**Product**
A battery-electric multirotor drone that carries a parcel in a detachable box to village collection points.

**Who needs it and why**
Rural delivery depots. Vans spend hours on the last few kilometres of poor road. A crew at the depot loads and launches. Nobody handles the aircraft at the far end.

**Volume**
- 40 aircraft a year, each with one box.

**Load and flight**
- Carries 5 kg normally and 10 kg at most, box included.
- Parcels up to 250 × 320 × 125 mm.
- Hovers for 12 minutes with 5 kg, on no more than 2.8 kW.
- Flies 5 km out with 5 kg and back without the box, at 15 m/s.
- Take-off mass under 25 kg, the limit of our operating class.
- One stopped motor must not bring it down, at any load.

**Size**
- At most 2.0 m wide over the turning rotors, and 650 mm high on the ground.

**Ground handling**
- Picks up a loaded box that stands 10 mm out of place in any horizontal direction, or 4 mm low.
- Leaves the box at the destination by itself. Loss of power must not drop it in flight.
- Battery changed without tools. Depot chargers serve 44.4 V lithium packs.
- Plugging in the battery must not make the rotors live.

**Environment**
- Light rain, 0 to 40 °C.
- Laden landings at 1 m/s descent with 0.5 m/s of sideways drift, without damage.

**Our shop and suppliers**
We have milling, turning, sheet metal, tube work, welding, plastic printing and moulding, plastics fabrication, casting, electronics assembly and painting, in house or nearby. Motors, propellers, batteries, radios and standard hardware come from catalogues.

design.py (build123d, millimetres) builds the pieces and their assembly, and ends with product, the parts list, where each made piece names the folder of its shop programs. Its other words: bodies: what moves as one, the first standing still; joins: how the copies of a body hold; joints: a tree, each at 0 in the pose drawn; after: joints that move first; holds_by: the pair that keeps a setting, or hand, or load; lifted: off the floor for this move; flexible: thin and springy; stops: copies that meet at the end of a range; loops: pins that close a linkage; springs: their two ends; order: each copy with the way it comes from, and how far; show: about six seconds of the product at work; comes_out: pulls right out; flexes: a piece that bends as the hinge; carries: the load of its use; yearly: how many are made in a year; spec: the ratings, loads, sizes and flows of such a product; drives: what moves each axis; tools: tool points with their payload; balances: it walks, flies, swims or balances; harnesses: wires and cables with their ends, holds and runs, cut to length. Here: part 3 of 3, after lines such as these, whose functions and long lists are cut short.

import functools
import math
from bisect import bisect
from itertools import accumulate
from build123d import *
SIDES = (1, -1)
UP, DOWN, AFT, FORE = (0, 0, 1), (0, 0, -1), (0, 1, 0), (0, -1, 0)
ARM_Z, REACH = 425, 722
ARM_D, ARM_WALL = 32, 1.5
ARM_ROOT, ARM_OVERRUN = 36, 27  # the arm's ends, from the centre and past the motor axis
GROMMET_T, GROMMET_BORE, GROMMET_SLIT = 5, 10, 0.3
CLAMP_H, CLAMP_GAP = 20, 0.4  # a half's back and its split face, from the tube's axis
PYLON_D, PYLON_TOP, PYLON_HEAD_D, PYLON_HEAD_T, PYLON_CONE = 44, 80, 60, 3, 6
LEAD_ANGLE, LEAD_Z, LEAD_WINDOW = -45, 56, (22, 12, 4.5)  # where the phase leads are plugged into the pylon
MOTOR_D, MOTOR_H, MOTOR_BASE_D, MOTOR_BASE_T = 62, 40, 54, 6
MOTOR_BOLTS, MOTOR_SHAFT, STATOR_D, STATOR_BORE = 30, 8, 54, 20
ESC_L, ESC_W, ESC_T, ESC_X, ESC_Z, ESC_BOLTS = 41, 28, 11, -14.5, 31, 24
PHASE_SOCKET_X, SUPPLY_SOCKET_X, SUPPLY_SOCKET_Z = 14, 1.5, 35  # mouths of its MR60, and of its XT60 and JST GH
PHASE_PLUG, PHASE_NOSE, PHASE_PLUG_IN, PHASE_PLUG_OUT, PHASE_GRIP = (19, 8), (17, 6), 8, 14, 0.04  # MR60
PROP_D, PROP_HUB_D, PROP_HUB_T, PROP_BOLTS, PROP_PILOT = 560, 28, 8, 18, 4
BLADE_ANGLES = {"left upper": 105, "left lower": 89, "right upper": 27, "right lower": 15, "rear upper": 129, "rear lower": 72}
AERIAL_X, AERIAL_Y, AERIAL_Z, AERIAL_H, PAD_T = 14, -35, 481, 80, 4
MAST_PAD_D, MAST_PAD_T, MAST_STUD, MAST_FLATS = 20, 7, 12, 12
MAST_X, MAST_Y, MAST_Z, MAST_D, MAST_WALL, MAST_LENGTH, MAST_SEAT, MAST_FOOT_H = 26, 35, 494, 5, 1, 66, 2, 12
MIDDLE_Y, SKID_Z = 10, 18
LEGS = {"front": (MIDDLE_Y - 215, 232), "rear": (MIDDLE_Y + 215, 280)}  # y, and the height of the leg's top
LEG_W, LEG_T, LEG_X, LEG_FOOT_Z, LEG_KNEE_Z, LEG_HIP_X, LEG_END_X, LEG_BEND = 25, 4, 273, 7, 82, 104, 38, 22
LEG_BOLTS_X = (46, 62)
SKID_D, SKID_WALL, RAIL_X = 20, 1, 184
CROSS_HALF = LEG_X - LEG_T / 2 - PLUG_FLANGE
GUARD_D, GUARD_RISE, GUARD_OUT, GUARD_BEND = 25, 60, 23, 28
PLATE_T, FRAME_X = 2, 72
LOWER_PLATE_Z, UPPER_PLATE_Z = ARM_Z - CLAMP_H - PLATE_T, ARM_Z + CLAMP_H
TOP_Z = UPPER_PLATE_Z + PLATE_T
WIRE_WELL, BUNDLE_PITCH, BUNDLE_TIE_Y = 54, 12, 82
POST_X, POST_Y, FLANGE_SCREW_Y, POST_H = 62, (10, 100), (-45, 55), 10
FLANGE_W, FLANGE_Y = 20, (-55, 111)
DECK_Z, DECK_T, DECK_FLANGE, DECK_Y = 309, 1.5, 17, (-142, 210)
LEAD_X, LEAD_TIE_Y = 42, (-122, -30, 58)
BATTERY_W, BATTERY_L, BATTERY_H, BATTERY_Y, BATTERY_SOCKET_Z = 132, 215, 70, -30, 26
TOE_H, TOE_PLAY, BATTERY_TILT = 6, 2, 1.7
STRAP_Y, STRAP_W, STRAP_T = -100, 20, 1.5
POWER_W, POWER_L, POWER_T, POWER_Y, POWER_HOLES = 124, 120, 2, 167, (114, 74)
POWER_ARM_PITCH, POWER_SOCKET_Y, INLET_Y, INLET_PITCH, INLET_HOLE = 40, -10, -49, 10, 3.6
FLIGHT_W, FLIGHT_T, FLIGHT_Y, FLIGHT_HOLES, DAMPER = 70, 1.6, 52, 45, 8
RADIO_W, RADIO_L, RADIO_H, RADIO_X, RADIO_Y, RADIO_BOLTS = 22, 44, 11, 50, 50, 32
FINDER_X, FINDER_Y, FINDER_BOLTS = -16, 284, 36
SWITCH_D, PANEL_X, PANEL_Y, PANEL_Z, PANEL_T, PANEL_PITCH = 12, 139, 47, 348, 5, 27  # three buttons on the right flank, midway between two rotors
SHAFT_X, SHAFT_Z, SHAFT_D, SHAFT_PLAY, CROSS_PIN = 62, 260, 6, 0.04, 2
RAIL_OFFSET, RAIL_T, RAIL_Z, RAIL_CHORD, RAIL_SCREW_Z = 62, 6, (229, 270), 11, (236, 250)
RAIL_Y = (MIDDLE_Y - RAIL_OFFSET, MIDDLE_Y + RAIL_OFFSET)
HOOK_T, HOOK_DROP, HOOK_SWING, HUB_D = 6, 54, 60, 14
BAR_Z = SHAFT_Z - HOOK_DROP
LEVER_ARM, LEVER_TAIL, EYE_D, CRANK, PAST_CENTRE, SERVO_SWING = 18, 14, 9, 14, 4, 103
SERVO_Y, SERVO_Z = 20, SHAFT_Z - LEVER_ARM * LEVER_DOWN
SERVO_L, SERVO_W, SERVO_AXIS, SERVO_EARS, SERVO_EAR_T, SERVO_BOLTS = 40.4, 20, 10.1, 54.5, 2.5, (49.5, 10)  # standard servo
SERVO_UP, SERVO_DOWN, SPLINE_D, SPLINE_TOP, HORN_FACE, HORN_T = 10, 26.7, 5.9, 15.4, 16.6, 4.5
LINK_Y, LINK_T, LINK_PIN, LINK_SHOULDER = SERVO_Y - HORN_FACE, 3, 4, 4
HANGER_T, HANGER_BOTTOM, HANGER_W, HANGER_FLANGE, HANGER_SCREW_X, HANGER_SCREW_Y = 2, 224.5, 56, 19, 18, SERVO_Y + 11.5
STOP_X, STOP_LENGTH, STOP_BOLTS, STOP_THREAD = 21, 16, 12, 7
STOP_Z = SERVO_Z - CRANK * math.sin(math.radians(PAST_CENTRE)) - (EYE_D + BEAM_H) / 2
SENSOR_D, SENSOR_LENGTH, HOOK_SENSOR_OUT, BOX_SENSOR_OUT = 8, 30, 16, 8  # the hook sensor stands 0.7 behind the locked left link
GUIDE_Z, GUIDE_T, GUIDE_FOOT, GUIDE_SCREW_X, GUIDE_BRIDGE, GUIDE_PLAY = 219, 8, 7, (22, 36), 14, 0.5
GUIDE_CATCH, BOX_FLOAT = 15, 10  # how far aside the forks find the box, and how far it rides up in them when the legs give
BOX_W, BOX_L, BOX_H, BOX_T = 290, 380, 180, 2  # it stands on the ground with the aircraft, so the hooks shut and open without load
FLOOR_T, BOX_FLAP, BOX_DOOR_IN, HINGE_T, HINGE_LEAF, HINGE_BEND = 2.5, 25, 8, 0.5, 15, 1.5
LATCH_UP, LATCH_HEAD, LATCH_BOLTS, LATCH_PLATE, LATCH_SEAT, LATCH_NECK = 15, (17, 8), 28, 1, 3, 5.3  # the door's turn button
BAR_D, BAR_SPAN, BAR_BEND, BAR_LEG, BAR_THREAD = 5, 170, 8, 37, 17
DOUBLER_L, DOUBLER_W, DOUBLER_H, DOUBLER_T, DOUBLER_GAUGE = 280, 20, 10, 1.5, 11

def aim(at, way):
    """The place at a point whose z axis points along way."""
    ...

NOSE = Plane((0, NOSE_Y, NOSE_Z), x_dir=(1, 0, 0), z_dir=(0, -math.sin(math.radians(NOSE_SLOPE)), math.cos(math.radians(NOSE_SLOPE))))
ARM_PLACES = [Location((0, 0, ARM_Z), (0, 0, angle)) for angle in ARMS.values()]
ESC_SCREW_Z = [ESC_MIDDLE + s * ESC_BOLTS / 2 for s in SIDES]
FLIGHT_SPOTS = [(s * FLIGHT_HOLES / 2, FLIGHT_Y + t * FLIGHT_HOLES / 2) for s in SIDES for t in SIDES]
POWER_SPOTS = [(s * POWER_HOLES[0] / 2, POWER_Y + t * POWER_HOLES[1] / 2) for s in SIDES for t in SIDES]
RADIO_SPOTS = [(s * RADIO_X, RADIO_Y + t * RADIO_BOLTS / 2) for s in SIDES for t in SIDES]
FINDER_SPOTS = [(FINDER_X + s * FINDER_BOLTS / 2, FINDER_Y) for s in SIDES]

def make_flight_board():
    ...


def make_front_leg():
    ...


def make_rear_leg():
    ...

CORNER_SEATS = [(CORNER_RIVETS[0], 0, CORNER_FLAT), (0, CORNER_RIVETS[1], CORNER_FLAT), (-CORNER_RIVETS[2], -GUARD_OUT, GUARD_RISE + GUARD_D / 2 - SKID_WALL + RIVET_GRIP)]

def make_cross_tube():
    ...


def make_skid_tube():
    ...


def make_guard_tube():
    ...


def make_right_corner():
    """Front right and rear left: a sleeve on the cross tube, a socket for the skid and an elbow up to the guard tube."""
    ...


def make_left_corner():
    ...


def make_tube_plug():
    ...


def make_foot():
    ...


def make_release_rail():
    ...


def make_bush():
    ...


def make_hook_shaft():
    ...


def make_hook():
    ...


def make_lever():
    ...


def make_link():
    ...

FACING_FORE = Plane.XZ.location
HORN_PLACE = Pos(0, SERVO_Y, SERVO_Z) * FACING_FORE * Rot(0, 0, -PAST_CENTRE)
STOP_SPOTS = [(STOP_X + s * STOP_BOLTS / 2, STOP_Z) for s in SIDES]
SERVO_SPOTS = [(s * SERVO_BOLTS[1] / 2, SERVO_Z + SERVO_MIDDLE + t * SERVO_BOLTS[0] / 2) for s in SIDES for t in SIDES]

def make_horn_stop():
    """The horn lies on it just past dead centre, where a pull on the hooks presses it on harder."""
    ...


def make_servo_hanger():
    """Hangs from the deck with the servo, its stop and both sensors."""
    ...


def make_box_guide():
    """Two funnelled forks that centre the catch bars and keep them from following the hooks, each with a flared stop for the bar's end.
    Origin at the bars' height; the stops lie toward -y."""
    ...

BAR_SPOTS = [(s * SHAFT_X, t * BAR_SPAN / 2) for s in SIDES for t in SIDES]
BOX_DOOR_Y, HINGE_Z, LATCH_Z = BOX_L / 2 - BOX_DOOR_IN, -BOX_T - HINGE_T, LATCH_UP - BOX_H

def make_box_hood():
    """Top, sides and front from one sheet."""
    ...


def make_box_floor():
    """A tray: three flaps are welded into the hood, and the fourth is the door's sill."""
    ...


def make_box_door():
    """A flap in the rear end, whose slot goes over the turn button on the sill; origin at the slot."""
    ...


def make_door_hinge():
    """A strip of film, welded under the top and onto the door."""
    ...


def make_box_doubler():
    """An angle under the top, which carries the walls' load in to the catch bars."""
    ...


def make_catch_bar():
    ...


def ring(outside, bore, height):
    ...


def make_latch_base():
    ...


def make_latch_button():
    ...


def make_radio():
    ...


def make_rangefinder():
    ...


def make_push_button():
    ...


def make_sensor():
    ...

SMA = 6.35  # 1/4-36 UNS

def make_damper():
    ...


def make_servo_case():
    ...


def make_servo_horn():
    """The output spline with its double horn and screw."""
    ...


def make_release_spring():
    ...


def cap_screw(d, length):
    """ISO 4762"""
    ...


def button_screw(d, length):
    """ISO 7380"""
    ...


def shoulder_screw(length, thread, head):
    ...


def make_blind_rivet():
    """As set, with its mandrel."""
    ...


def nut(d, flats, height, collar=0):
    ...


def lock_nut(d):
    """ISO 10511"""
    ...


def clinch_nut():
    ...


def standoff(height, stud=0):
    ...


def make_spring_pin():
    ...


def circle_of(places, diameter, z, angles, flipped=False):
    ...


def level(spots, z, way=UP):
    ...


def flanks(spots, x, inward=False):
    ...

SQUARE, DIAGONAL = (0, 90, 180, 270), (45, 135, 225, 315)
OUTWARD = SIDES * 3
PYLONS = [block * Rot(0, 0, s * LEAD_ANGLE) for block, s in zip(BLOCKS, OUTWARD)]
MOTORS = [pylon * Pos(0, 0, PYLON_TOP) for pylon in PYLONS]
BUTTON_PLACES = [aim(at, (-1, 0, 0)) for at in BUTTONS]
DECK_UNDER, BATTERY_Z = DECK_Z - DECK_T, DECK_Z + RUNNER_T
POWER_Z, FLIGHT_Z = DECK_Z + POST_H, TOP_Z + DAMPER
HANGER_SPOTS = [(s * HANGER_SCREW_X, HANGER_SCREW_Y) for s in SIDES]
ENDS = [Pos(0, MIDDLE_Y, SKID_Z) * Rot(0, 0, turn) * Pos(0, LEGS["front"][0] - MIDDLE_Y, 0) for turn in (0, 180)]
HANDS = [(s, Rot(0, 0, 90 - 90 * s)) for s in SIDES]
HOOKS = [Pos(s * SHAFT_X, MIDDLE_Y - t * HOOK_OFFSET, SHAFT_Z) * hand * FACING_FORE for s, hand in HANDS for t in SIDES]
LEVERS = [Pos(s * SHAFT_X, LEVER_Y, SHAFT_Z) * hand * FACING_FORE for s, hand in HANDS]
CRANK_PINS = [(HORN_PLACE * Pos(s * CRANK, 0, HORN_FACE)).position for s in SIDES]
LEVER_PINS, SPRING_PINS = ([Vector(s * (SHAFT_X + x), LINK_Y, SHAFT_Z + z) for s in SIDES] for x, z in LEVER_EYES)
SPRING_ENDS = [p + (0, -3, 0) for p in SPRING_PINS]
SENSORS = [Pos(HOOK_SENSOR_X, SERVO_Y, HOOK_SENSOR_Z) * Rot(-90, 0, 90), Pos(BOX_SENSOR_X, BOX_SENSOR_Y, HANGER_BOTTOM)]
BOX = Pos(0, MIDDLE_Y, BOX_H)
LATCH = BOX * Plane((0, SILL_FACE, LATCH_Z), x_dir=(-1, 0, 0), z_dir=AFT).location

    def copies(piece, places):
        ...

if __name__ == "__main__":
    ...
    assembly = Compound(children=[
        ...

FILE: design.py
        *copies(standoff(POST_H, 6), level(POWER_SPOTS, DECK_Z)),  # Board standoff
        Pos(0, FLIGHT_Y, FLIGHT_Z) * make_flight_board(),  # Flight board-1
        *copies(make_damper(), level(FLIGHT_SPOTS, TOP_Z)),  # Damper
        *copies(lock_nut(3), level(POWER_SPOTS, DECK_UNDER, DOWN) + level(FLIGHT_SPOTS, UPPER_PLATE_Z, DOWN)),  # Board nut
        *copies(button_screw(3, 6), level(POWER_SPOTS, POWER_Z + POWER_T)),  # Power board screw
        *copies(button_screw(3, 5), level(FLIGHT_SPOTS, FLIGHT_Z + FLIGHT_T)),  # Flight board screw
        Pos(RADIO_X, RADIO_Y, TOP_Z) * make_radio(),  # Telemetry radio-1
        Pos(-RADIO_X, RADIO_Y, TOP_Z) * make_radio(),  # Control receiver-1
        *copies(button_screw(3, 6), level(RADIO_SPOTS, UPPER_PLATE_Z, DOWN)),  # Radio screw
        Pos(FINDER_X, FINDER_Y, DECK_Z) * make_rangefinder(),  # Rangefinder-1
        *copies(button_screw(3, 6), level(FINDER_SPOTS, DECK_UNDER, DOWN)),  # Rangefinder screw
        BUTTON_PLACES[0] * make_push_button(),  # Load button-1
        BUTTON_PLACES[1] * make_push_button(),  # Arming switch-1
        BUTTON_PLACES[2] * make_push_button(),  # Stop button-1
        *copies(nut(SWITCH_D, 14, 2.5), [place * Pos(0, 0, PANEL_T) for place in BUTTON_PLACES]),  # Switch nut

        *copies(make_front_leg(), [Pos(0, LEGS["front"][0], 0) * hand for _, hand in HANDS]),  # Front leg
        *copies(make_rear_leg(), [Pos(0, LEGS["rear"][0], 0) * hand for _, hand in HANDS]),  # Rear leg
        *copies(cap_screw(4, 12), [aim((s * x, y, z - LEG_T / 2), DOWN) for y, z in LEGS.values() for s in SIDES for x in LEG_BOLTS_X]),  # Leg bolt
        *copies(make_cross_tube(), ENDS),  # Cross tube
        *copies(make_guard_tube(), [end * Pos(0, -GUARD_OUT, GUARD_RISE) for end in ENDS]),  # Guard tube
        *copies(make_skid_tube(), [Pos(s * RAIL_X, MIDDLE_Y, SKID_Z) * Rot(0, 0, 90) for s in SIDES]),  # Skid tube
        *copies(make_right_corner(), [end * Pos(RAIL_X, 0, 0) for end in ENDS]),  # Right corner
        *copies(make_left_corner(), [end * Pos(-RAIL_X, 0, 0) for end in ENDS]),  # Left corner
        *copies(make_blind_rivet(), [Pos(s * (RAIL_X + x), end + t * y, SKID_Z + z) for x, y, z in CORNER_SEATS for s in SIDES for t, (end, _) in zip(SIDES, LEGS.values())]),  # Corner rivet
        *copies(make_tube_plug(), flanks([(y, SKID_Z) for y, _ in LEGS.values()], CROSS_HALF)),  # Tube plug
        *copies(make_foot(), [Pos(s * CROSS_HALF, y, SKID_Z) * hand for s, hand in HANDS for y, _ in LEGS.values()]),  # Foot
        *copies(button_screw(5, 16), flanks([(y, SKID_Z) for y, _ in LEGS.values()], LEG_X + LEG_T / 2)),  # Foot bolt

        *copies(make_release_rail(), [Pos(0, y, SHAFT_Z) * FACING_FORE for y in RAIL_Y]),  # Release rail
        *copies(make_bush(), [aim((s * SHAFT_X, y - t * RAIL_T / 2, SHAFT_Z), (0, -t, 0)) for t, y in zip(SIDES, RAIL_Y) for s in SIDES]),  # Bush
        *copies(make_hook_shaft(), [Pos(s * SHAFT_X, MIDDLE_Y, SHAFT_Z) * Rot(-90, 0, 0) for s in SIDES]),  # Hook shaft
        *copies(make_hook(), HOOKS),  # Hook
        *copies(make_lever(), LEVERS),  # Lever
        *copies(make_spring_pin(), HOOKS + LEVERS),  # Spring pin
        *copies(make_link(), [Plane((a + b) / 2 + (0, -0.1, 0), x_dir=b - a, z_dir=FORE).location for a, b in zip(CRANK_PINS, LEVER_PINS)]),  # Link
        *copies(shoulder_screw(LINK_SHOULDER, 4, 6), [aim(p, FORE) for p in CRANK_PINS + LEVER_PINS]),  # Link pin
        *copies(ring(9, 4.3, 0.8), [aim(p - (0, LINK_SHOULDER, 0), AFT) for p in CRANK_PINS + LEVER_PINS]),  # Link washer
        *copies(shoulder_screw(6, 7, 7), [aim(p, FORE) for p in SPRING_PINS]),  # Spring anchor
        aim(SPRING_ENDS[1] + (LINK_PIN / 2, 0, 0), (1, 0, 0)) * make_release_spring(),  # Release spring-1
        Location() * make_servo_hanger(),  # Servo hanger-1
        Pos(STOP_X, SERVO_Y, STOP_Z) * Rot(0, 0, -90) * make_horn_stop(),  # Horn stop-1
        *copies(button_screw(3, 8), [aim((x, SERVO_Y + HANGER_T, z), AFT) for x, z in STOP_SPOTS]),  # Stop screw
        *copies(clinch_nut(), level(HANGER_SPOTS, DECK_UNDER - HANGER_T, DOWN)),  # Hanger nut
        *copies(button_screw(3, 6), level(HANGER_SPOTS, DECK_Z)),  # Hanger screw
        Pos(0, SERVO_Y, SERVO_Z) * FACING_FORE * make_servo_case(),  # Servo case-1
        HORN_PLACE * make_servo_horn(),  # Servo horn-1
        *copies(button_screw(4, 10), [aim((x, SERVO_Y - SERVO_EAR_T, z), FORE) for x, z in SERVO_SPOTS]),  # Servo screw
        *copies(lock_nut(4), [Pos(x, SERVO_Y + HANGER_T, z) * Rot(-90, 0, 0) for x, z in SERVO_SPOTS]),  # Servo nut
        SENSORS[0] * Pos(0, 0, -HOOK_SENSOR_OUT) * make_sensor(),  # Hook sensor-1
        SENSORS[1] * Pos(0, 0, -BOX_SENSOR_OUT) * make_sensor(),  # Box sensor-1
        *copies(nut(SENSOR_D, 13, 4), [place * seat for place in SENSORS for seat in (Pos(0, 0, HANGER_T), Rot(180, 0, 0))]),  # Sensor nut
        *copies(make_box_guide(), [Pos(0, y, BAR_Z) * hand for y, (_, hand) in zip(RAIL_Y, HANDS)]),  # Box guide
        *copies(button_screw(3, 25), level([(s * x, y) for s in SIDES for y in RAIL_Y for x in GUIDE_SCREW_X], GUIDE_Z - GUIDE_FOOT, DOWN)),  # Guide screw

        BOX * make_box_hood(),  # Box hood-1
        BOX * Pos(0, 0, -BOX_H) * make_box_floor(),  # Box floor-1
        LATCH * Pos(0, 0, LATCH_SEAT) * make_box_door(),  # Box door-1
        BOX * make_door_hinge(),  # Door hinge-1
        LATCH * make_latch_base(),  # Latch base-1
        LATCH * make_latch_button(),  # Latch button-1
        *copies(button_screw(3, 8), [LATCH * Pos(s * LATCH_BOLTS / 2, 0, LATCH_PLATE) for s in SIDES]),  # Latch screw
        *copies(lock_nut(3), [LATCH * aim((s * LATCH_BOLTS / 2, 0, -FLOOR_T), DOWN) for s in SIDES]),  # Latch nut
        *copies(make_box_doubler(), [BOX * hand * Pos(0, BAR_SPAN / 2 + DOUBLER_GAUGE, -BOX_T) * Rot(180, 0, 0) for _, hand in HANDS]),  # Box doubler
        *copies(make_catch_bar(), [Pos(s * SHAFT_X, MIDDLE_Y, BAR_Z) for s in SIDES]),  # Catch bar
        *copies(nut(BAR_D, 8, 2.5), [BOX * place for place in level(BAR_SPOTS, 0)]),  # Bar nut
        *copies(lock_nut(BAR_D), [BOX * place for place in level(BAR_SPOTS, -BOX_T - DOUBLER_T, DOWN)]),  # Bar lock nut
    ])


# Rails   VBAT        battery, two XT90-S; VBUS behind the shunt   44.4 V, 63 A in hover with 5 kg, 90 A with 10 kg
#         VM1 to VM6  VBUS behind a 25 A fuse each                 15 A to each controller, 36 A for seconds
#         RETURN      the controllers' minus, to GND by the main switch Q1 to Q6, which is off when the battery is plugged in;
#                     on arming, Q9 and R41 charge the controllers' capacitors before it shuts
#         +5VA        power board U2, with its own fuse            5 V, 0.35 A of 1: flight computer, control receiver
#         +5VB        power board U3, with its own fuse            5 V, 0.65 A of 1: second feed of the flight computer; telemetry,
#                                                                  satellite receiver and sensors, each behind a resettable fuse
#         +7V4        power board U4, with its own fuse            7.4 V, 1 A of 3: release servo
#         +3V3        flight board, from either 5 V rail           3.3 V, 0.15 A: processor, inertial sensors, barometer
# Loads   motors 1 to 6         speed controller in the pylon, "Phases"; supply J3 to J8 and throttle J9 to J11, "Arm loom"
#         release servo         flight board SERVO through "Auxiliary link" and J14, "Servo lead"
#         hook and box sensors  inputs HOOK and BOX through J15 and J16, "Hook sensor lead" and "Box sensor lead"
#         rangefinder           serial port RANGE through J17, "Rangefinder lead"
#         arming, stop button   set and clear the main switch's latch through J18, "Button lead"; a broken wire changes nothing.
#                               The arming button is lit while the switch is on; the rotors start only on a radio command
#         load button           input LOAD through J18: works the hooks while the main switch is off
#         satellite receiver    flight board J3, "Satellite lead"; radios J4 and J5, their "lead" and "aerial"

POWER_BOARD, FLIGHT_BOARD = "Power board-1", "Flight board-1"
MOTOR_AMPS, LOOM_D, BATTERY_LEAD_D = 15, 10.4, 10.6
PHASE_LENGTH, LOOM_FORK = 50, 45
LOOM_LENGTHS = {"left": (128, 90), "right": (128, 90), "rear": (110, 85)}  # root to tie, tie to breakout


def spot(place, *point):
    return (place * Pos(*point)).position


def socket(on, number, **more):
    return {"board": on, "ref": f"J{number}", **more}


def terminal(on, by, at, out, row=(1, 0, 0), **more):
    return {"on": on, "by": by, "at": at, "out": out, "row": row, **more}


def cores(*nets, size="AWG28 PTFE", amps=0.2):
    """Wires from pin to like pin of the ends a and b; None leaves a pin empty."""
    colours = iter(("white", "yellow", "green", "blue", "orange", "violet", "grey", "brown"))
    rails = {"GND": "black", **{net: "red" for net in nets if net and net.startswith("+")}}
    return [[net, f"a.{pin}", f"b.{pin}", f"{size} {rails.get(net) or next(colours)}", amps if net in rails else 0.01] for pin, net in enumerate(nets, 1) if net]

def lead(name, after, a, b, via, wires, cover=None, **holds):
    run = ["a", *via, "b"]
    return {"name": name, "after": after, "ends": {"a": a, "b": b}, "holds": holds, "runs": [{"via": run, "cover": cover} if cover else run], "wires": wires}


def phases(k):
    pylon = PYLONS[k - 1]
    axes, outlet_z = Plane(pylon), PYLON_TOP + (MOTOR_BASE_T + 1) / 2
    return lead(f"Phases {k}", f"Phase plug-{k}",
                terminal(f"Speed controller-{k}", "MR60", spot(pylon, PHASE_SOCKET_X + PHASE_PLUG_OUT, 0, LEAD_Z), axes.x_dir, axes.y_dir, drawn=f"Phase plug-{k}"),
                terminal(f"Motor base-{k}", "lead", spot(pylon, MOTOR_BASE_D / 2 + 1, 0, outlet_z), axes.x_dir, axes.y_dir, pitch=3.1),
                [PHASE_LENGTH, spot(pylon, 44, 0, (LEAD_Z + outlet_z) / 2)],
                [[f"{phase}{k}", f"a.{pin}", f"b.{pin}", "AWG16 black silicone", MOTOR_AMPS + 2] for pin, phase in enumerate("UVW", 1)])


def arm_loom(k, name, side):
    """Drawn through the open tube with its plugs on; each drive is plugged in just before its block is closed."""
    arm, x, y = ARM_PLACES[k - 1], side * BUNDLE_PITCH, POWER_Y + POWER_SOCKET_Y
    out, under_plate = Plane(arm).x_dir, LOWER_PLATE_Z - LOOM_D / 2
    label, mounted = f"label: {name}", f"Clamp bolt-{4 * k}"
    ends, wires = {"throttle": socket(POWER_BOARD, 8 + k, after=mounted, keyed=label)}, []
    well = [(x, -4, ARM_Z - 8), (x, 22, under_plate - 1)] if side else [(0, 14, ARM_Z - 14), (0, 30, under_plate - 1)]
    runs = [{"via": ["fork", 645, "root", LOOM_LENGTHS[name][0], *well, "tie", LOOM_LENGTHS[name][1], (x, FLANGE_Y[1], under_plate - 1), "breakout"], "cover": "braid"},
            ["breakout", 65, "throttle"]]
    for n, (which, s) in enumerate(zip(("upper", "lower"), SIDES)):
        drive = 2 * k - 1 + n
        pylon, plug, signal = PYLONS[drive - 1], f"{which}_plug", f"{which}_signal"
        for end, by, across, length in ((which, "XT60", 4, 60), (signal, "JST GH 2", -9, 70)):
            ends[end] = terminal(f"Speed controller-{drive}", by, spot(pylon, SUPPLY_SOCKET_X, across, SUPPLY_SOCKET_Z), (0, 0, -s), Plane(pylon).y_dir, keyed=f"label: {which}")
            runs += [{"via": [end, length, spot(pylon, 0, across / 2, ARM_D / 2 - ARM_WALL), "fork"], "cover": "braid"}]
        ends[plug] = socket(POWER_BOARD, 2 + drive, after=mounted, keyed=f"{label} {which}")
        runs += [["breakout", 37, plug]]
        wires += [[f"VM{drive}", f"{plug}.2", f"{which}.2", "AWG14 red silicone", MOTOR_AMPS], ["RETURN", f"{plug}.1", f"{which}.1", "AWG14 black silicone", MOTOR_AMPS],
                  [f"M{drive}", f"throttle.{2 * n + 1}", f"{signal}.1", "AWG26 white silicone", 0.01], ["GND", f"throttle.{2 * n + 2}", f"{signal}.2", "AWG26 black silicone", 0.01]]
    holds = {"fork": {"at": spot(arm, REACH - LOOM_FORK, 0, 0), "along": out},
             "root": {"by": f"Arm grommet-{k}", "at": spot(arm, ARM_ROOT + GROMMET_T / 2, 0, 0), "along": out, "after": f"Arm grommet-{k}"},
             "tie": {"tie": "Centre plate-1", "at": (x, BUNDLE_TIE_Y, under_plate), "along": AFT, "after": mounted},
             "breakout": {"at": (side * POWER_ARM_PITCH, y, POWER_Z + 60), "along": DOWN}}
    return {"name": f"Arm loom {name}", "after": f"Tip sleeve-{k}", "ends": ends, "holds": holds, "runs": runs, "wires": wires}


def battery_lead(k, name, side):
    x, z, front = side * LEAD_X, DECK_UNDER - BATTERY_LEAD_D / 2, BATTERY_Y - BATTERY_L / 2 - 2
    return lead(f"Battery lead {name}", "Power board screw-1", socket(POWER_BOARD, k, out=DOWN),
                terminal("Battery-1", "XT90", (x, front, BATTERY_Z + BATTERY_SOCKET_Z), FORE, after="Battery strap-1", keyed="either fits either: they are in parallel"),
                [74, "tie3", 89, "tie2", 95, (x, STRAP_Y, z - 3), "tie1", 110, (x, front - 20, z), (x, front - 38, z + 17)],
                [[net, f"a.{pin}", f"b.{pin}", f"AWG10 {colour} silicone", 3 * MOTOR_AMPS] for pin, net, colour in ((1, "GND", "black"), (2, "VBAT", "red"))],
                **{f"tie{n}": {"tie": "Deck-1", "at": (x, y, z), "along": AFT} for n, y in enumerate(LEAD_TIE_Y, 1)})


def link_cable(name, k, side, wires):
    """From the flight board down through both centre plates and along a side plate's strut to the power board."""
    return lead(name, "Flight board screw-1", socket(FLIGHT_BOARD, k), socket(POWER_BOARD, 11 + k),
                [100, (side * 24, 90, FLIGHT_Z + 17), (side * 50, 98, TOP_Z), "post", 92, (side * 51, 100, LOWER_PLATE_Z - 2), (side * 58, 122, 380), "strut", 60], wires, "braid",
                post={"tie": f"Frame standoff-{3 - side}", "at": (side * (POST_X - 5.2), POST_Y[1], ARM_Z), "along": DOWN},
                strut={"tie": f"{'Right' if side > 0 else 'Left'} side plate-1", "at": (side * (FRAME_X - 2.5), 150, 363), "along": (0, 3, -2)})


def release_lead(name, number, x, end, length, via, wires, cover):
    """Under the deck, and up through its window to the front edge of the power board."""
    return lead(name, "Power board screw-1", socket(POWER_BOARD, number), end, [65, (x, 106, POWER_Z + 20), (x, 97, POWER_Z), "pad", length, via], wires, cover,
                pad={"by": "tape", "on": "Deck-1", "at": (x, 80, DECK_UNDER - 1.6), "along": FORE})


def radio_leads(name, radio, number, side, wires):
    top = TOP_Z + RADIO_H
    jack = terminal(f"Aerial socket-{1 if side > 0 else 2}", "lead", (side * AERIAL_X, AERIAL_Y, AERIAL_Z - PAD_T - 6), DOWN)
    aerial = lead(f"{name} aerial", "Roof screw-1", terminal(radio, "U.FL", (side * RADIO_X, RADIO_Y - 18, top), UP, exit=FORE), jack,
                  [115, (side * 48, -15, top), (side * 36, -38, top - 4)], [])
    data = terminal(radio, f"JST GH {len(wires)}", (side * (RADIO_X - 3), RADIO_Y + 12, top), UP, AFT)
    return [lead(f"{name} lead", "Flight board screw-1", socket(FLIGHT_BOARD, number), data, [30], wires, "twisted"),
            {**aerial, "cables": [{"kind": "coax", "d": 1.13, "from": "a", "to": "b"}]}]


def button_lead():
    """The buttons' own leads are gathered, tied to a strut of the right side plate, and crimped into one housing."""
    buttons = {"load": "Load button-1", "arm": "Arming switch-1", "stop": "Stop button-1"}
    ends = {name: terminal(copy, "lead", spot(place, 0, 0, 19), (-1, 0, 0), AFT, pitch=1.5) for (name, copy), place in zip(buttons.items(), BUTTON_PLACES)}
    pins = [("LOAD", "load.1", "white"), ("GND", "load.2", "black"), ("ARM", "arm.1", "green"), ("GND", "arm.2", "black"),
            ("RING", "arm.3", "orange"), ("GND", "arm.4", "black"), ("STOP", "stop.1", "yellow"), ("GND", "stop.2", "black")]
    return {"name": "Button lead", "after": "Belly screw-1", "ends": {"board": socket(POWER_BOARD, 18, fitted_in_place=True), **ends},
            "holds": {"fork": {"at": (FRAME_X + 14, PANEL_Y + 12, PANEL_Z - 20), "along": (-2, 1, 0)},
                      "strut": {"tie": "Right side plate-1", "at": (FRAME_X + PLATE_T + 2, 76.5, 350), "along": (0, 5, 7)}},
            "runs": [*[{"via": [name, length, "fork"], "cover": "twisted"} for name, length in zip(buttons, (65, 45, 45))],
                     {"via": ["fork", 32, "strut", 115, (FRAME_X, 106, 364), "board"], "cover": "braid"}],
            "wires": [[net, f"board.{n}", pin, f"AWG28 PTFE {colour}", 0.01] for n, (net, pin, colour) in enumerate(pins, 1)]}


HARNESSES = [
    *[phases(k) for k in range(1, 7)], arm_loom(1, "left", -1), arm_loom(2, "right", 1), arm_loom(3, "rear", 0),
    battery_lead(1, "right", 1), battery_lead(2, "left", -1),
    link_cable("Flight link", 1, -1, cores("+5VA", "+5VA", *[f"M{n}" for n in range(1, 7)], "VSENSE", "ISENSE", "GND", "GND", amps=0.5)),
    link_cable("Auxiliary link", 2, 1, cores("+5VB", "+5VB", "SERVO", "HOOK", "BOX", "LIVE", "LOAD", "RANGE_TX", "RANGE_RX", "GND", amps=0.5)),
    release_lead("Servo lead", 14, 0, terminal("Servo case-1", "lead", (0, SERVO_Y + SERVO_DOWN - 3, SERVO_Z - SERVO_AXIS), DOWN, pitch=1.6), 112, (0, 59, 232),
                 cores("SERVO", "+7V4", "GND", size="AWG22", amps=1), "bonded"),
    release_lead("Hook sensor lead", 15, -16, terminal("Hook sensor-1", "lead", spot(SENSORS[0], 0, 0, SENSOR_LENGTH - HOOK_SENSOR_OUT), AFT, pitch=1), 88, (-21, 57, 277),
                 cores("+5V_HOOK", "HOOK", "GND", amps=0.02), "sleeve"),
    release_lead("Box sensor lead", 16, 16, terminal("Box sensor-1", "lead", spot(SENSORS[1], 0, 0, SENSOR_LENGTH - BOX_SENSOR_OUT), UP, pitch=1), 90, (24, 48, 285),
                 cores("+5V_BOX", "BOX", None, "GND", amps=0.02), "sleeve"),
    lead("Rangefinder lead", "Power board screw-1", socket(POWER_BOARD, 17), terminal("Rangefinder-1", "JST GH 5", (FINDER_X, FINDER_Y, DECK_Z + 15), UP), [95],
         cores("+5V_RANGE", "RANGE_TX", "RANGE_RX", None, "GND"), "twisted"),
    button_lead(),
    *radio_leads("Telemetry", "Telemetry radio-1", 4, 1, cores("+5V_RADIO", "RADIO_TX", "RADIO_RX", "GND", amps=0.4)),
    *radio_leads("Control", "Control receiver-1", 5, -1, cores("+5V_PILOT", "SBUS", "GND")),
    lead("Satellite lead", "Roof screw-1", socket(FLIGHT_BOARD, 3, fitted_in_place=True),
         terminal("Satellite receiver-1", "lead", (MAST_X, MAST_Y, MAST_Z + MAST_SEAT + MAST_LENGTH), DOWN, pitch=0.4),
         [100, (-14, -2, 472), (8, -16, 474), "pad", 120, (MAST_X, 28, 475), (MAST_X, MAST_Y, MAST_Z - MAST_STUD - 1)], cores("+5V_GNSS", "GNSS_TX", "GNSS_RX", "SCL", "SDA", "GND", size="AWG30 PTFE"), "sleeve",
         pad={"by": "tape", "on": "Roof hatch-1", "at": (MAST_X, 10, 483.4), "along": AFT})]


# ---------------------------------------------------------------- product

AL, AL_HARD, AL_SHEET, STAINLESS = "aluminium 6061-T6", "aluminium 7075-T6", "aluminium 5052-H32", "stainless steel 304"
WHITE, DARK, BLACK, RED = "white paint", "#3c3e44 paint", "black anodised", "#d42430 plastic"
MADE = {
    ("PA12", WHITE): ["Lower shell", "Lower tail", "Upper shell", "Upper tail"],
    ("PA12", DARK): ["Roof hatch"],
    ("PA12", "#17171b paint"): ["Nose door"],
    ("PA12", "black plastic"): ["Right corner", "Left corner", "Box guide", "Battery keeper", "Battery runner"],
    ("PC", "#34363e plastic"): ["Nose pane"],
    ("PC", "#c4c8c8 plastic"): ["Name plate"],
    ("PC", "white plastic"): ["Belly cover"],
    (AL, BLACK): ["Root clamp", "Root cap", "Root sleeve", "Tip sleeve", "Tip block", "Pylon", "Mast foot", "Leg beam", "Cross tube", "Skid tube",
                  "Guard tube", "Tube plug", "Release rail", "Propeller cap"],
    (AL_HARD, BLACK): ["Front leg", "Rear leg", "Centre plate", "Hook", "Lever", "Mast"],
    (AL_SHEET, BLACK): ["Right side plate", "Left side plate", "Deck", "Servo hanger", "Cross brace"],
    (AL, "aluminium"): ["Box doubler", "Horn stop", "Controller bracket"],
    ("stainless steel 420", "stainless steel"): ["Hook shaft"],
    (STAINLESS, "stainless steel"): ["Link", "Catch bar", "Release spring"],
    ("acetal (POM)", "white plastic"): ["Bush"],
    ("rubber EPDM", "black rubber"): ["Arm grommet"],
    ("foam", "#2a2a2c foam"): ["Foot", "Arm seal"],
    ("PP", RED): ["Box hood", "Box floor", "Box door"],
    ("FR4", "green plastic"): ["Power board", "Flight board"]}
STANDARD = {
    "ISO7380 M3x5": ["Flight board screw", "Cover screw"],
    "ISO7380 M3x6": ["Power board screw", "Radio screw", "Rangefinder screw", "Hanger screw", "Keeper screw", "Brace screw"],
    "ISO7380 M3x8": ["Hatch screw", "Flange screw", "Side screw", "Stop screw", "Latch screw"],
    "ISO7380 M3x12": ["Controller screw"], "ISO7380 M3x25": ["Guide screw"], "ISO7380 M4x8": ["Plate screw"], "ISO7380 M4x10": ["Beam screw", "Servo screw"],
    "ISO7380 M5x16": ["Foot bolt"], "ISO4762 M3x10": ["Pylon screw"], "ISO4762 M3x16": ["Propeller screw"],
    "ISO4762 M4x8": ["Motor screw"], "ISO4762 M4x12": ["Leg bolt"], "ISO4762 M4x20": ["Clamp bolt"], "ISO4762 M4x25": ["Tip bolt"],
    "NYLON M4": ["Link washer"], "ISO10511 M3": ["Board nut", "Latch nut"], "ISO10511 M4": ["Servo nut"],
    "ISO10511 M5": ["Bar lock nut"], "ISO4035 M5": ["Bar nut"], "ISO4035 M8x1": ["Mast nut", "Sensor nut"], "MAGNET 8x3": ["Door magnet"],
    "CLINCH M3": ["Flange nut", "Deck nut", "Hanger nut", "Brace nut"], "INSERT M3x4": ["Insert", "Cover insert", "Keeper insert"]}


def thread(d, pitch, start, end, male=False):
    return {"male": male, "d": d, "pitch": pitch, "from": start, "to": end}


def unit(name, material, finish, grams, *threads):
    return {"bought": name, "material": material, "finish": finish, "grams": grams, "threads": threads}


def bolt_circle(d, pitch, diameter, angles, z0, z1):
    return [thread(d, pitch, p.position, p.position + (0, 0, z1 - z0)) for p in circle_of([Location()], diameter, z0, angles)]


def post(height, grams):
    return unit(f"hexagon standoff M3 x {height}, male-female, aluminium", "aluminium", "aluminium", grams,
                thread(3, 0.5, (0, 0, 0), (0, 0, -6), True), thread(3, 0.5, (0, 0, height), (0, 0, height - 7)))


def flanged(length, grams):
    return unit(f"flanged button head screw ISO 7380-2 M3 x {length}", "alloy steel 10.9", "blackened steel", grams, thread(3, 0.5, (0, 0, 0), (0, 0, -length), True))


def button(kind, finish):
    return unit(f"panel push button 12 mm, momentary, sealed, gold contacts, with leads, {kind}", "aluminium", finish, 6, thread(SWITCH_D, 0.75, (0, 0, 0), (0, 0, 12), True))


TURN_BUTTON = "turn-button fastener 17 x 8, two-hole base, with a spring detent at each quarter turn"
MOTOR = "brushless outrunner motor 5418, 24N28P, 150 KV, 44.4 V, 1400 W"
SERVO = "hobby servo standard 65 g, digital, 270 deg, 3.2 N m, 7.4 V, sealed, with aluminium double horn"
RADIO_THREADS = [thread(3, 0.5, (0, s * RADIO_BOLTS / 2, 0), (0, s * RADIO_BOLTS / 2, 6)) for s in SIDES]
SENSOR_THREAD = thread(SENSOR_D, 1, (0, 0, 1), (0, 0, SENSOR_LENGTH - 3), True)
UNITS = {
    "Arm tube": unit("roll-wrapped carbon fibre tube 32 x 29 x 640, 0/90 lay-up", "carbon fibre", "#1c1c1f plastic", 143),
    "Motor base": unit(MOTOR, "aluminium", BLACK, 39, *bolt_circle(4, 0.7, MOTOR_BOLTS, DIAGONAL, 0, MOTOR_BASE_T)),
    "Motor stator": unit(MOTOR, "copper on silicon steel", "copper", 185),
    "Motor bearing": unit(MOTOR, "bearing steel", "steel", 4),
    "Motor bell": unit(MOTOR, "aluminium and steel", BLACK, 122, *bolt_circle(3, 0.5, PROP_BOLTS, SQUARE, MOTOR_H, MOTOR_H - 7)),
    "Motor clip": unit(MOTOR, "spring steel", "blackened steel", 0.3),
    "Upper propeller": unit("carbon propeller 22 x 7.2 in, clockwise", "carbon fibre", "#565b60 plastic", 56),
    "Lower propeller": unit("carbon propeller 22 x 7.2 in, anticlockwise", "carbon fibre", "#565b60 plastic", 56),
    "Speed controller": unit("brushless speed controller 12S 60 A, opto-isolated input, potted on a heat plate, with capacitors and MR60, XT60 and JST GH sockets", "aluminium", BLACK, 40,
                             *[thread(3, 0.5, (ESC_X, 0, z), (ESC_X + 6, 0, z)) for z in ESC_SCREW_Z]),
    "Phase plug": unit("MR60 plug, black, 3 poles, 30 A", "pa66", "black plastic", 4),
    "Battery": unit("lithium polymer battery pack 12S 44.4 V 16 Ah 15C, shrink-wrapped, with handle, balance and thermistor socket and two XT90-S sockets",
                    "pouch cells in guard plates and sleeve", "#2c3e66 plastic", 4200),
    "Battery strap": {**unit("hook-and-loop battery strap 20 x 500", "fabric", "#c0281e fabric", 9), "flexible": True},
    "Telemetry radio": unit("telemetry radio module 900 MHz, 5 V 2 W", "aluminium", "aluminium", 24, *RADIO_THREADS),
    "Control receiver": unit("control receiver module 2.4 GHz, S.BUS, 5 V 0.5 W", "ABS", "black plastic", 15, *RADIO_THREADS),
    "Satellite receiver": unit("GNSS receiver with compass, 52 mm puck, 5 V 0.5 W", "ABS", "#4a4c52 plastic", 30),
    "Aerial": unit("whip antenna 80 mm, SMA", "ABS", "black plastic", 7, thread(SMA, 0.706, (0, 0, 0), (0, 0, 6))),
    "Aerial socket": unit("SMA bulkhead jack with U.FL pigtail", "brass", "brass", 4, thread(SMA, 0.706, (0, 0, 0), (0, 0, 11), True)),
    "Aerial nut": unit("SMA panel nut 1/4-36", "brass", "blackened steel", 0.4, thread(SMA, 0.706, (0, 0, 0), (0, 0, 2))),
    "Rangefinder": unit("laser rangefinder module 12 m, UART, 5 V 0.6 W", "ABS", "black plastic", 12,
                        *[thread(3, 0.5, (s * FINDER_BOLTS / 2, 0, 0), (s * FINDER_BOLTS / 2, 0, 6)) for s in SIDES]),
    "Load button": button("black", BLACK), "Arming switch": button("ring lit 5 V", "aluminium"), "Stop button": button("red", "red anodised"),
    "Switch nut": unit("panel nut M12 x 0.75", "brass", "nickel", 1.2, thread(SWITCH_D, 0.75, (0, 0, 0), (0, 0, 2.5))),
    "Hook sensor": unit("inductive proximity sensor M8 x 1, IP67, 5 V, NPN", "brass", "nickel", 8, SENSOR_THREAD),
    "Box sensor": unit("optical sensor M8 x 1, background suppression fixed at 40 mm, IP67, 5 V, NPN", "brass", "nickel", 8, SENSOR_THREAD),
    "Servo case": unit(SERVO, "pa6, glass-filled", "black plastic", 64),
    "Servo horn": unit(SERVO, "aluminium", "red anodised", 5, *[thread(3, 0.5, (s * CRANK, 0, HORN_FACE), (s * CRANK, 0, HORN_FACE - HORN_T)) for s in SIDES]),
    "Link pin": unit("precision shoulder screw 4 x 4, M3 x 4, head 6 x 3, 12.9", "alloy steel 12.9", "blackened steel", 1.2, thread(3, 0.5, (0, 0, 0), (0, 0, -4), True)),
    "Spring anchor": unit("shoulder screw 4 x 6, M3, 12.9", "alloy steel 12.9", "blackened steel", 1.7, thread(3, 0.5, (0, 0, 0), (0, 0, -7), True)),
    "Spring pin": {**unit("slotted spring pin ISO 8752 2 x 14, heavy duty", "spring steel", "oiled spring steel", 0.2), "flexible": True},
    **dict.fromkeys(("Root dowel", "Tip dowel"), unit("slotted spring pin ISO 8752 3 x 6, heavy duty", "spring steel", "oiled spring steel", 0.2)),
    "Corner rivet": unit("blind rivet 3.2 x 8, dome, aluminium, grip 3.5 to 5", "aluminium AlMg3.5", BLACK, 0.4),
    "Runner screw": unit("countersunk screw M3 x 10, nylon", "pa66", "white plastic", 0.1, thread(3, 0.5, (0, 0, -2), (0, 0, -10), True)),  # no metal under the soft pack
    "Runner nut": unit("self-locking hexagon nut M3, all nylon, for nylon screws", "pa66", "white plastic", 0.1, thread(3, 0.5, (0, 0, 0), (0, 0, 4))),
    "Roof screw": flanged(8, 0.7), "Tail screw": flanged(8, 0.7), "Belly screw": flanged(10, 0.8),
    "Latch base": unit(TURN_BUTTON, "brass", "nickel", 5), "Latch button": unit(TURN_BUTTON, "brass", "nickel", 4),
    "Damper": unit("silicone buffer mount 8 x 8 M3, stud and tapped hole", "silicone on steel", "blue rubber", 1.2,
                   thread(3, 0.5, (0, 0, 0), (0, 0, -7), True), thread(3, 0.5, (0, 0, DAMPER), (0, 0, DAMPER - 4.2))),
    "Frame standoff": post(2 * CLAMP_H, 2.8), "Roof standoff": post(POST_H, 0.7), "Board standoff": post(POST_H, 0.7)}


def named(piece, *numbers):
    return [f"{piece}-{n}" for n in numbers]


def batch(piece, size, k=1):
    """The k-th set of so many copies."""
    return named(piece, *range(size * (k - 1) + 1, size * k + 1))


def put(what, way=None, travel=30, **more):
    step = {"put": [what] if isinstance(what, str) else what, **more}
    return step if way is None else {**step, "from": tuple(way), "travel": travel}


def group(name, steps, way=None, travel=30, **more):
    return [{"group": name, "steps": steps}, put("@" + name, way, travel, **more)]


def drive_steps(k):
    axes = Plane(PYLONS[k - 1])
    out, across = axes.z_dir, axes.x_dir
    motor = [f"Motor {part}-{k}" for part in ("base", "stator", "bell", "clip")] + batch("Motor bearing", 2, k)
    return group(f"drive {k}", [
        put(f"Pylon-{k}"), put(motor, out), put(batch("Motor screw", 4, k), -out, 80),
        *group(f"controller {k}", [put(f"Controller bracket-{k}"), put(f"Speed controller-{k}", across)], -out, 80),
        put(batch("Controller screw", 2, k), -across), put(f"Phase plug-{k}", across),
        *group(f"block {k}", [put(f"Tip block-{k}"), put(f"Tip dowel-{k}", out)], -out),
        put(batch("Pylon screw", 4, k), -out)], out, 40)


def arm_steps(k):
    """Each arm is built on the bench, and is clamped as soon as it is laid in."""
    out = Plane(ARM_PLACES[k - 1]).x_dir
    return [*group(f"arm {k}", [
        put(f"Arm tube-{k}"), *[put(f"Arm seal-{k}", -out, 130)] * (k < 3), put(f"Root sleeve-{k}", -out, 80), put(f"Tip sleeve-{k}", out, 50),
        *drive_steps(2 * k - 1), *drive_steps(2 * k), put(batch("Tip bolt", 2, 2 * k - 1), UP, 120), put(batch("Tip bolt", 2, 2 * k), DOWN, 120),
        put(f"Arm grommet-{k}", -out)], UP, 60), put(batch("Root cap", 2, k), UP), put(batch("Clamp bolt", 4, k), UP)]


def shaft_steps(k):
    return group(f"shaft {k}", [put(f"Hook shaft-{k}"), put(f"Lever-{k}", FORE, 100), put(f"Spring pin-{4 + k}", (SIDES[k - 1], 0, 0)), put(f"Link-{k}", FORE, 90),
                                put(f"Link washer-{2 + k}", FORE, 90), put([f"Link pin-{2 + k}", f"Spring anchor-{k}"], FORE, 90)], AFT, 40)


def side_steps(k, name, out):
    keeper = group(f"keeper {k}", [put(f"Battery keeper-{k}"), put(batch("Keeper insert", 2, k), out)], -Vector(out))
    return group(f"{name} side", [put(f"{name.capitalize()} side plate-1"), put(batch("Flange nut", 4, k), DOWN, 180), *keeper, put(batch("Keeper screw", 2, k), out)], out)


RIGHT, LEFT = (1, 0, 0), (-1, 0, 0)
ORDER = [
    *group("release", [
        put("Release rail-1"), put(batch("Bush", 2), FORE), *shaft_steps(1), *shaft_steps(2),
        *group("rear rail", [put("Release rail-2"), put(batch("Bush", 2, 2), AFT)], AFT),
        put(named("Hook", 1, 3), FORE), put(named("Hook", 2, 4), AFT), put(batch("Spring pin", 2), RIGHT), put(batch("Spring pin", 2, 2), LEFT),
        put("Release spring-1", UP)]),
    *side_steps(1, "right", RIGHT),
    *group("deck", [
        put("Deck-1"), put(batch("Deck nut", 4), path=[(-10, 0, 0), (0, 0, -20)]), put(batch("Deck nut", 4, 2), path=[(10, 0, 0), (0, 0, -20)]),
        put(batch("Battery runner", 2) + batch("Board standoff", 4) + ["Rangefinder-1"], UP), put(batch("Runner screw", 4), UP),
        *group("brace", [put("Cross brace-1"), put("Brace nut-1", LEFT), put("Brace nut-2", RIGHT), put(batch("Brace nut", 2, 2), UP)], UP),
        put(batch("Board nut", 4) + batch("Runner nut", 4) + batch("Rangefinder screw", 2) + batch("Brace screw", 2, 2), DOWN, 40)], LEFT, 160),
    put(batch("Leg beam", 2), LEFT, 160), put(batch("Side screw", 8) + batch("Beam screw", 4) + ["Brace screw-1"], RIGHT),
    *side_steps(2, "left", LEFT),
    put(batch("Side screw", 8, 2) + batch("Beam screw", 4, 2) + ["Brace screw-2"], LEFT),
    *group("servo", [
        put("Servo hanger-1"), put(batch("Hanger nut", 2), path=[(0, 0, -10), (0, 20, 0)]), put("Horn stop-1", FORE), put(batch("Stop screw", 2), AFT),
        *group("hook sensor", [put("Hook sensor-1"), put("Sensor nut-1", FORE)], AFT, 40), put("Sensor nut-2", FORE),
        put(["Servo case-1", "Servo horn-1"], FORE, 50), put(batch("Servo screw", 4), FORE), put(batch("Servo nut", 4), AFT),
        *group("box sensor", [put("Box sensor-1"), put("Sensor nut-3", DOWN)], path=[(0, 0, 15), (30, 0, 0)]), put("Sensor nut-4", DOWN)], DOWN, 130),
    put(batch("Hanger screw", 2), UP, 110), *[put(batch(piece, 2), path=[(0, -15, 0), (0, 0, -70)]) for piece in ("Link washer", "Link pin")],
    put("Power board-1", path=[(0, 0, 10), (0, 20, 0), (0, 0, 100)]), put(batch("Power board screw", 4), UP, 100),
    *group("lower plate", [put("Centre plate-1"), put(batch("Root clamp", 6), UP), put(batch("Plate screw", 12), DOWN), put(batch("Root dowel", 3), UP, 50)], UP),
    put(batch("Flange screw", 4) + batch("Frame standoff", 4), UP, 50),
    *arm_steps(1), *arm_steps(2), *arm_steps(3),
    *group("avionics", [
        put("Centre plate-2"), put(batch("Damper", 4) + ["Telemetry radio-1", "Control receiver-1"], UP), put(batch("Board nut", 4, 2) + batch("Radio screw", 4), DOWN)], UP),
    put(batch("Plate screw", 12, 2) + batch("Roof standoff", 4), UP, 70),
    put("Flight board-1", UP), put(batch("Flight board screw", 4), UP),
    *group("lower shell", [put("Lower shell-1"), put("Lower tail-1", AFT), put("Name plate-1", NOSE.z_dir), put(batch("Cover insert", 4), DOWN),
                           put(["Load button-1", "Arming switch-1", "Stop button-1"], RIGHT), put(batch("Switch nut", 3), path=[(-25, 0, 0), (0, 0, 110)])], DOWN, 260),
    put(batch("Belly screw", 4) + batch("Box guide", 2) + ["Belly cover-1"], DOWN, 70), put(batch("Guide screw", 8) + batch("Cover screw", 4), DOWN, 50),
    put(["Front leg-1", "Rear leg-1"], RIGHT, 110), put(["Front leg-2", "Rear leg-2"], LEFT, 110), put(batch("Leg bolt", 8), DOWN, 80),
    *group("undercarriage", [
        *group("right skid", [put("Skid tube-1"), put("Right corner-1", FORE, 40), put("Left corner-2", AFT, 40), put(named("Corner rivet", 5, 6), UP)]),
        put(batch("Cross tube", 2) + batch("Guard tube", 2), LEFT, 120),
        *group("left skid", [put("Skid tube-2"), put("Left corner-1", FORE, 40), put("Right corner-2", AFT, 40), put(named("Corner rivet", 7, 8), UP)], LEFT, 120),
        put(batch("Corner rivet", 4) + batch("Corner rivet", 4, 3), UP), put(batch("Foot", 2), RIGHT, 70), put(batch("Foot", 2, 2), LEFT, 70),
        put(batch("Tube plug", 2), RIGHT), put(batch("Tube plug", 2, 2), LEFT)], DOWN, 100),
    put(batch("Foot bolt", 2), RIGHT), put(batch("Foot bolt", 2, 2), LEFT),
    *group("upper shell", [put("Upper shell-1"), put("Upper tail-1", AFT), put(batch("Insert", 6) + batch("Door magnet", 2), UP), put(named("Insert", 7, 8, 9, 10), DOWN)], UP, 110),
    put(batch("Roof screw", 4), UP, 40), put(batch("Tail screw", 4), DOWN, 110),
    *group("hatch", [
        put("Roof hatch-1"), put(batch("Aerial socket", 2), DOWN), put(batch("Aerial nut", 2) + ["Mast foot-1"], UP), put("Mast nut-1", DOWN),
        put(batch("Aerial", 2) + ["Mast-1"], UP), put("Satellite receiver-1", UP)], UP, 60),
    put(batch("Hatch screw", 6), UP),
    put("Battery-1", Vector(FORE).rotate(Axis.X, -BATTERY_TILT), 340, turn={"at": (0, BATTERY_Y + BATTERY_L / 2, BATTERY_Z + BATTERY_H), "axis": LEFT, "angle": BATTERY_TILT}),
    put("Battery strap-1", in_place="threaded"),
    *group("door", [put("Nose door-1"), put("Nose pane-1", NOSE.z_dir), put(batch("Door magnet", 2, 2), DOWN, 140)], UP, 140),
    put(batch("Upper propeller", 3), UP), put(named("Propeller cap", 1, 3, 5), UP), put([s for k in (1, 3, 5) for s in batch("Propeller screw", 4, k)], UP),
    put(batch("Lower propeller", 3), DOWN), put(named("Propeller cap", 2, 4, 6), DOWN), put([s for k in (2, 4, 6) for s in batch("Propeller screw", 4, k)], DOWN),
    *group("box", [
        put("Box hood-1"), *[step for k in (1, 2) for step in group(f"bar {k}", [put(f"Catch bar-{k}"), put(batch("Bar nut", 2, k), DOWN)], UP)],
        put(batch("Box doubler", 2), DOWN, 170), put(batch("Bar lock nut", 4), DOWN, 170),
        *group("box floor", [
            put("Box floor-1"), put(["Latch base-1", "Latch button-1"], AFT), put(batch("Latch screw", 2), AFT), put(batch("Latch nut", 2), path=[(0, -15, 0), (0, 0, 30)]),
            *group("box door", [put("Box door-1"), put("Door hinge-1", AFT)], AFT, turn={"at": LATCH.position, "axis": AFT, "angle": 90})], DOWN, 200)],
        DOWN, 50)]  # the aircraft is set down over the box with its hooks open, and the load button shuts them

ROTORS = [name + " rotor" for name in BLADE_ANGLES]
PROPELLERS = [f"{level_} propeller-{k}" for k in (1, 2, 3) for level_ in ("Upper", "Lower")]
LINKAGES = list(enumerate(zip(("right", "left"), SIDES), 1))


def spin(turns):
    """Upper rotors clockwise, lower ones anticlockwise."""
    return {rotor: -s * 360 * turns for rotor, s in zip(ROTORS, OUTWARD)}


product = {
    "name": "Three-arm coaxial parcel drone",
    "yearly": 40,
    "pieces": {
        **{name: {"folder": name.lower().replace(" ", "_"), "material": material, "finish": finish} for (material, finish), names in MADE.items() for name in names},
        **{name: {"bought": size, **({"finish": "blackened steel"} if size.startswith(("ISO7380", "ISO4762")) else {})}
           for size, names in STANDARD.items() for name in names},
        "Door hinge": {"folder": "door_hinge", "material": "PP", "finish": RED, "flexible": True},
        **UNITS},
    "bodies": {
        "airframe": [],
        **{rotor: [f"Motor bell-{k}", f"Motor clip-{k}", PROPELLERS[k - 1], f"Propeller cap-{k}", *batch("Propeller screw", 4, k)] for k, rotor in enumerate(ROTORS, 1)},
        "horn": ["Servo horn-1", *batch("Link pin", 2), *batch("Link washer", 2)],
        **{f"{side} link": [f"Link-{k}"] for k, (side, _) in LINKAGES},
        **{f"{side} hooks": [f"Hook shaft-{k}", *batch("Hook", 2, k), f"Lever-{k}", *batch("Spring pin", 2, k), f"Spring pin-{4 + k}",
                             f"Link pin-{2 + k}", f"Link washer-{2 + k}", f"Spring anchor-{k}"] for k, (side, _) in LINKAGES},
        "box": ["Box hood-1", "Box floor-1", "Door hinge-1", "Latch base-1", *batch("Latch screw", 2), *batch("Latch nut", 2),
                *batch("Box doubler", 2), *batch("Catch bar", 2), *batch("Bar nut", 4), *batch("Bar lock nut", 4)],
        "box door": ["Box door-1"], "latch": ["Latch button-1"]},
    "joins": [  # besides these, every screw in tapped metal is set with medium threadlocker
        ["Lower tail-1", "Lower shell-1", "glue"], ["Upper tail-1", "Upper shell-1", "glue"], ["Name plate-1", "Lower shell-1", "glue"], ["Nose pane-1", "Nose door-1", "glue"],
        ["Mast-1", "Mast foot-1", "glue"], ["Satellite receiver-1", "Mast-1", "glue"], ["Box floor-1", "Box hood-1", "weld"],
        *[[f"Insert-{k}", "Upper tail-1" if k > 5 else "Upper shell-1", "press"] for k in range(1, 11)],  # inserts are melted in
        *[[nut_, "Lower shell-1", "press"] for nut_ in batch("Cover insert", 4)],
        *[[nut_, f"Battery keeper-{k}", "press"] for k in (1, 2) for nut_ in batch("Keeper insert", 2, k)],
        *[[f"Root dowel-{k}", held, "press"] for k in (1, 2, 3) for held in (f"Root clamp-{2 * k - 1}", f"Root sleeve-{k}")],
        *[[f"Tip dowel-{k}", held, "press"] for k in range(1, 7) for held in (f"Tip block-{k}", f"Tip sleeve-{(k + 1) // 2}")],
        *[[f"{piece}-{k}", f"Arm tube-{k}", "glue"] for k in (1, 2, 3) for piece in ("Root sleeve", "Tip sleeve")],
        *[[half, f"Tip sleeve-{k}", "clamp"] for k in (1, 2, 3) for half in batch("Tip block", 2, k)],
        *[[half, f"{held}-{k}", "clamp"] for k in (1, 2, 3) for piece in ("Root clamp", "Root cap") for half, held in zip(batch(piece, 2, k), ("Root sleeve", "Arm tube"))],
        *[[f"Arm grommet-{k}", f"Root sleeve-{k}", "press"] for k in (1, 2, 3)],
        *[[f"Arm seal-{k}", f"Arm tube-{k}", "press"] for k in (1, 2)],
        *[[clinch, plate, "press"] for plate, nuts in (("Right side plate-1", batch("Flange nut", 4)), ("Left side plate-1", batch("Flange nut", 4, 2)),
                                                       ("Deck-1", batch("Deck nut", 8)), ("Servo hanger-1", batch("Hanger nut", 2)),
                                                       ("Cross brace-1", batch("Brace nut", 4))) for clinch in nuts],
        *[[f"{piece}-{k}", f"Speed controller-{k}", how] for piece, how in (("Controller bracket", "glue"), ("Phase plug", "press")) for k in range(1, 7)],
        *[[magnet, piece, "glue"] for k, piece in enumerate(("Upper shell-1", "Nose door-1"), 1) for magnet in batch("Door magnet", 2, k)],
        *[[f"Door magnet-{k + 2}", f"Door magnet-{k}", "magnet"] for k in (1, 2)],
        ["Door hinge-1", "Box hood-1", "weld"], ["Door hinge-1", "Box door-1", "weld"],
        *[[f"Corner rivet-{k}", tube_, "stake"] for k, tube_ in enumerate(named("Cross tube", 1, 2, 1, 2) + named("Skid tube", 1, 1, 2, 2) + named("Guard tube", 1, 2, 1, 2), 1)],
        *[[f"Corner rivet-{k}", corner, "stake"] for k, corner in enumerate(3 * ["Right corner-1", "Left corner-2", "Left corner-1", "Right corner-2"], 1)],
        *[["Battery strap-1", held, "tie"] for held in ("Battery-1", "Deck-1")],  # cinched through a buckle and closed by hook and loop
        *[[f"{piece}-{k}", f"Cross tube-{2 - k % 2}", how] for piece, how in (("Tube plug", "glue"), ("Foot", "press")) for k in range(1, 5)],
        *[[bush, f"Release rail-{k}", "press"] for k in (1, 2) for bush in batch("Bush", 2, k)],
        *[[f"Spring pin-{k}", held, "press"] for k, (hub, shaft) in enumerate(zip(batch("Hook", 4) + batch("Lever", 2), (1, 1, 2, 2, 1, 2)), 1) for held in (hub, f"Hook shaft-{shaft}")]],
    "joints": [
        *[{"name": rotor, "type": "hinge", "on": "airframe", "moves": rotor, "at": motor.position, "axis": UP} for rotor, motor in zip(ROTORS, MOTORS)],
        {"name": "release", "type": "hinge", "on": "airframe", "moves": "horn", "at": (0, LINK_Y, SERVO_Z), "axis": FORE, "range": [0, SERVO_SWING]},
        *[{"name": f"{side} link", "type": "hinge", "on": "horn", "moves": f"{side} link", "at": CRANK_PINS[k - 1], "axis": FORE} for k, (side, _) in LINKAGES],
        *[{"name": f"{side} hooks", "type": "hinge", "on": "airframe", "moves": f"{side} hooks", "at": (s * SHAFT_X, MIDDLE_Y, SHAFT_Z), "axis": (0, s, 0),
           "range": [-0.5, HOOK_SWING]} for _, (side, s) in LINKAGES],
        {"name": "drop", "type": "slide", "on": "airframe", "moves": "box", "at": (0, MIDDLE_Y, BAR_Z), "axis": DOWN, "range": [-BOX_FLOAT, 240],
         "after": {"release": SERVO_SWING}, "comes_out": True, "lifted": True, "holds_by": ["Hook-1", "Catch bar-1"]},  # the box stays and the aircraft climbs off it
        {"name": "latch", "type": "hinge", "on": "box", "moves": "latch", "at": LATCH.position, "axis": AFT, "holds_by": ["Latch base-1", "Latch button-1"]},
        {"name": "box door", "type": "hinge", "on": "box", "moves": "box door", "at": spot(BOX, 0, BOX_DOOR_Y, HINGE_Z), "axis": RIGHT, "range": [0, 90],
         "after": {"release": SERVO_SWING, "drop": 240, "latch": 90}, "lifted": True, "flexes": "Door hinge-1", "holds_by": ["Latch button-1", "Box door-1"]}],
    "loops": [{"between": [f"{side} link", f"{side} hooks"], "at": LEVER_PINS[k - 1], "axis": FORE} for k, (side, _) in LINKAGES],
    "stops": [{"joint": "release", "at": 0, "between": ["Servo horn-1", "Horn stop-1"]},
              {"joint": "drop", "at": -BOX_FLOAT, "between": ["Box hood-1", "Box guide-1"]}],
    "springs": [{"copy": "Release spring-1", "from": ["left hooks", SPRING_ENDS[1] + (LINK_PIN / 2, 0, 0)], "to": ["right hooks", SPRING_ENDS[0] - (LINK_PIN / 2, 0, 0)]}],
    "drives": [
        *[{"joint": rotor, "by": [f"Motor base-{k}", f"Motor bell-{k}"], "rated": 1.3, "peak": 2.3, "speed": 5700 * 6} for k, rotor in enumerate(ROTORS, 1)],
        {"joint": "release", "by": ["Servo case-1", "Servo horn-1"], "rated": 1, "peak": 3.2, "speed": 460}],
    "tools": [{"on": "Release rail-1", "at": (0, MIDDLE_Y, BAR_Z), "payload_kg": 10}],
    "carries": [{"on": ["Box floor-1"], "newtons": 90}],
    "balances": True,
    "harnesses": HARNESSES,
    "order": ORDER,
    "show": [
        {"move": spin(5), "seconds": 1.7, "steady": True},
        {"move": {**spin(8), "release": SERVO_SWING}, "seconds": 1, "steady": True},
        {"move": {**spin(15), "drop": 240}, "seconds": 2.3, "steady": True},
        {"move": {**spin(18), "release": 0}, "seconds": 1, "steady": True}],
    # The pod sheds rain from above but is not sealed: the slots in its belly drain it and let the barometer breathe
    "spec": {"grams": 11700 + 1000, "volts": 44.4, "watts": 2800, "run_hours": 0.2,
             "loads": [{"on": "Hook-1", "newtons": 75, "way": DOWN, "at": spot(HOOKS[0], 0, -HOOK_DROP - BAR_D / 2, 0)}]}}  # a quarter of 10 kg at 3 g
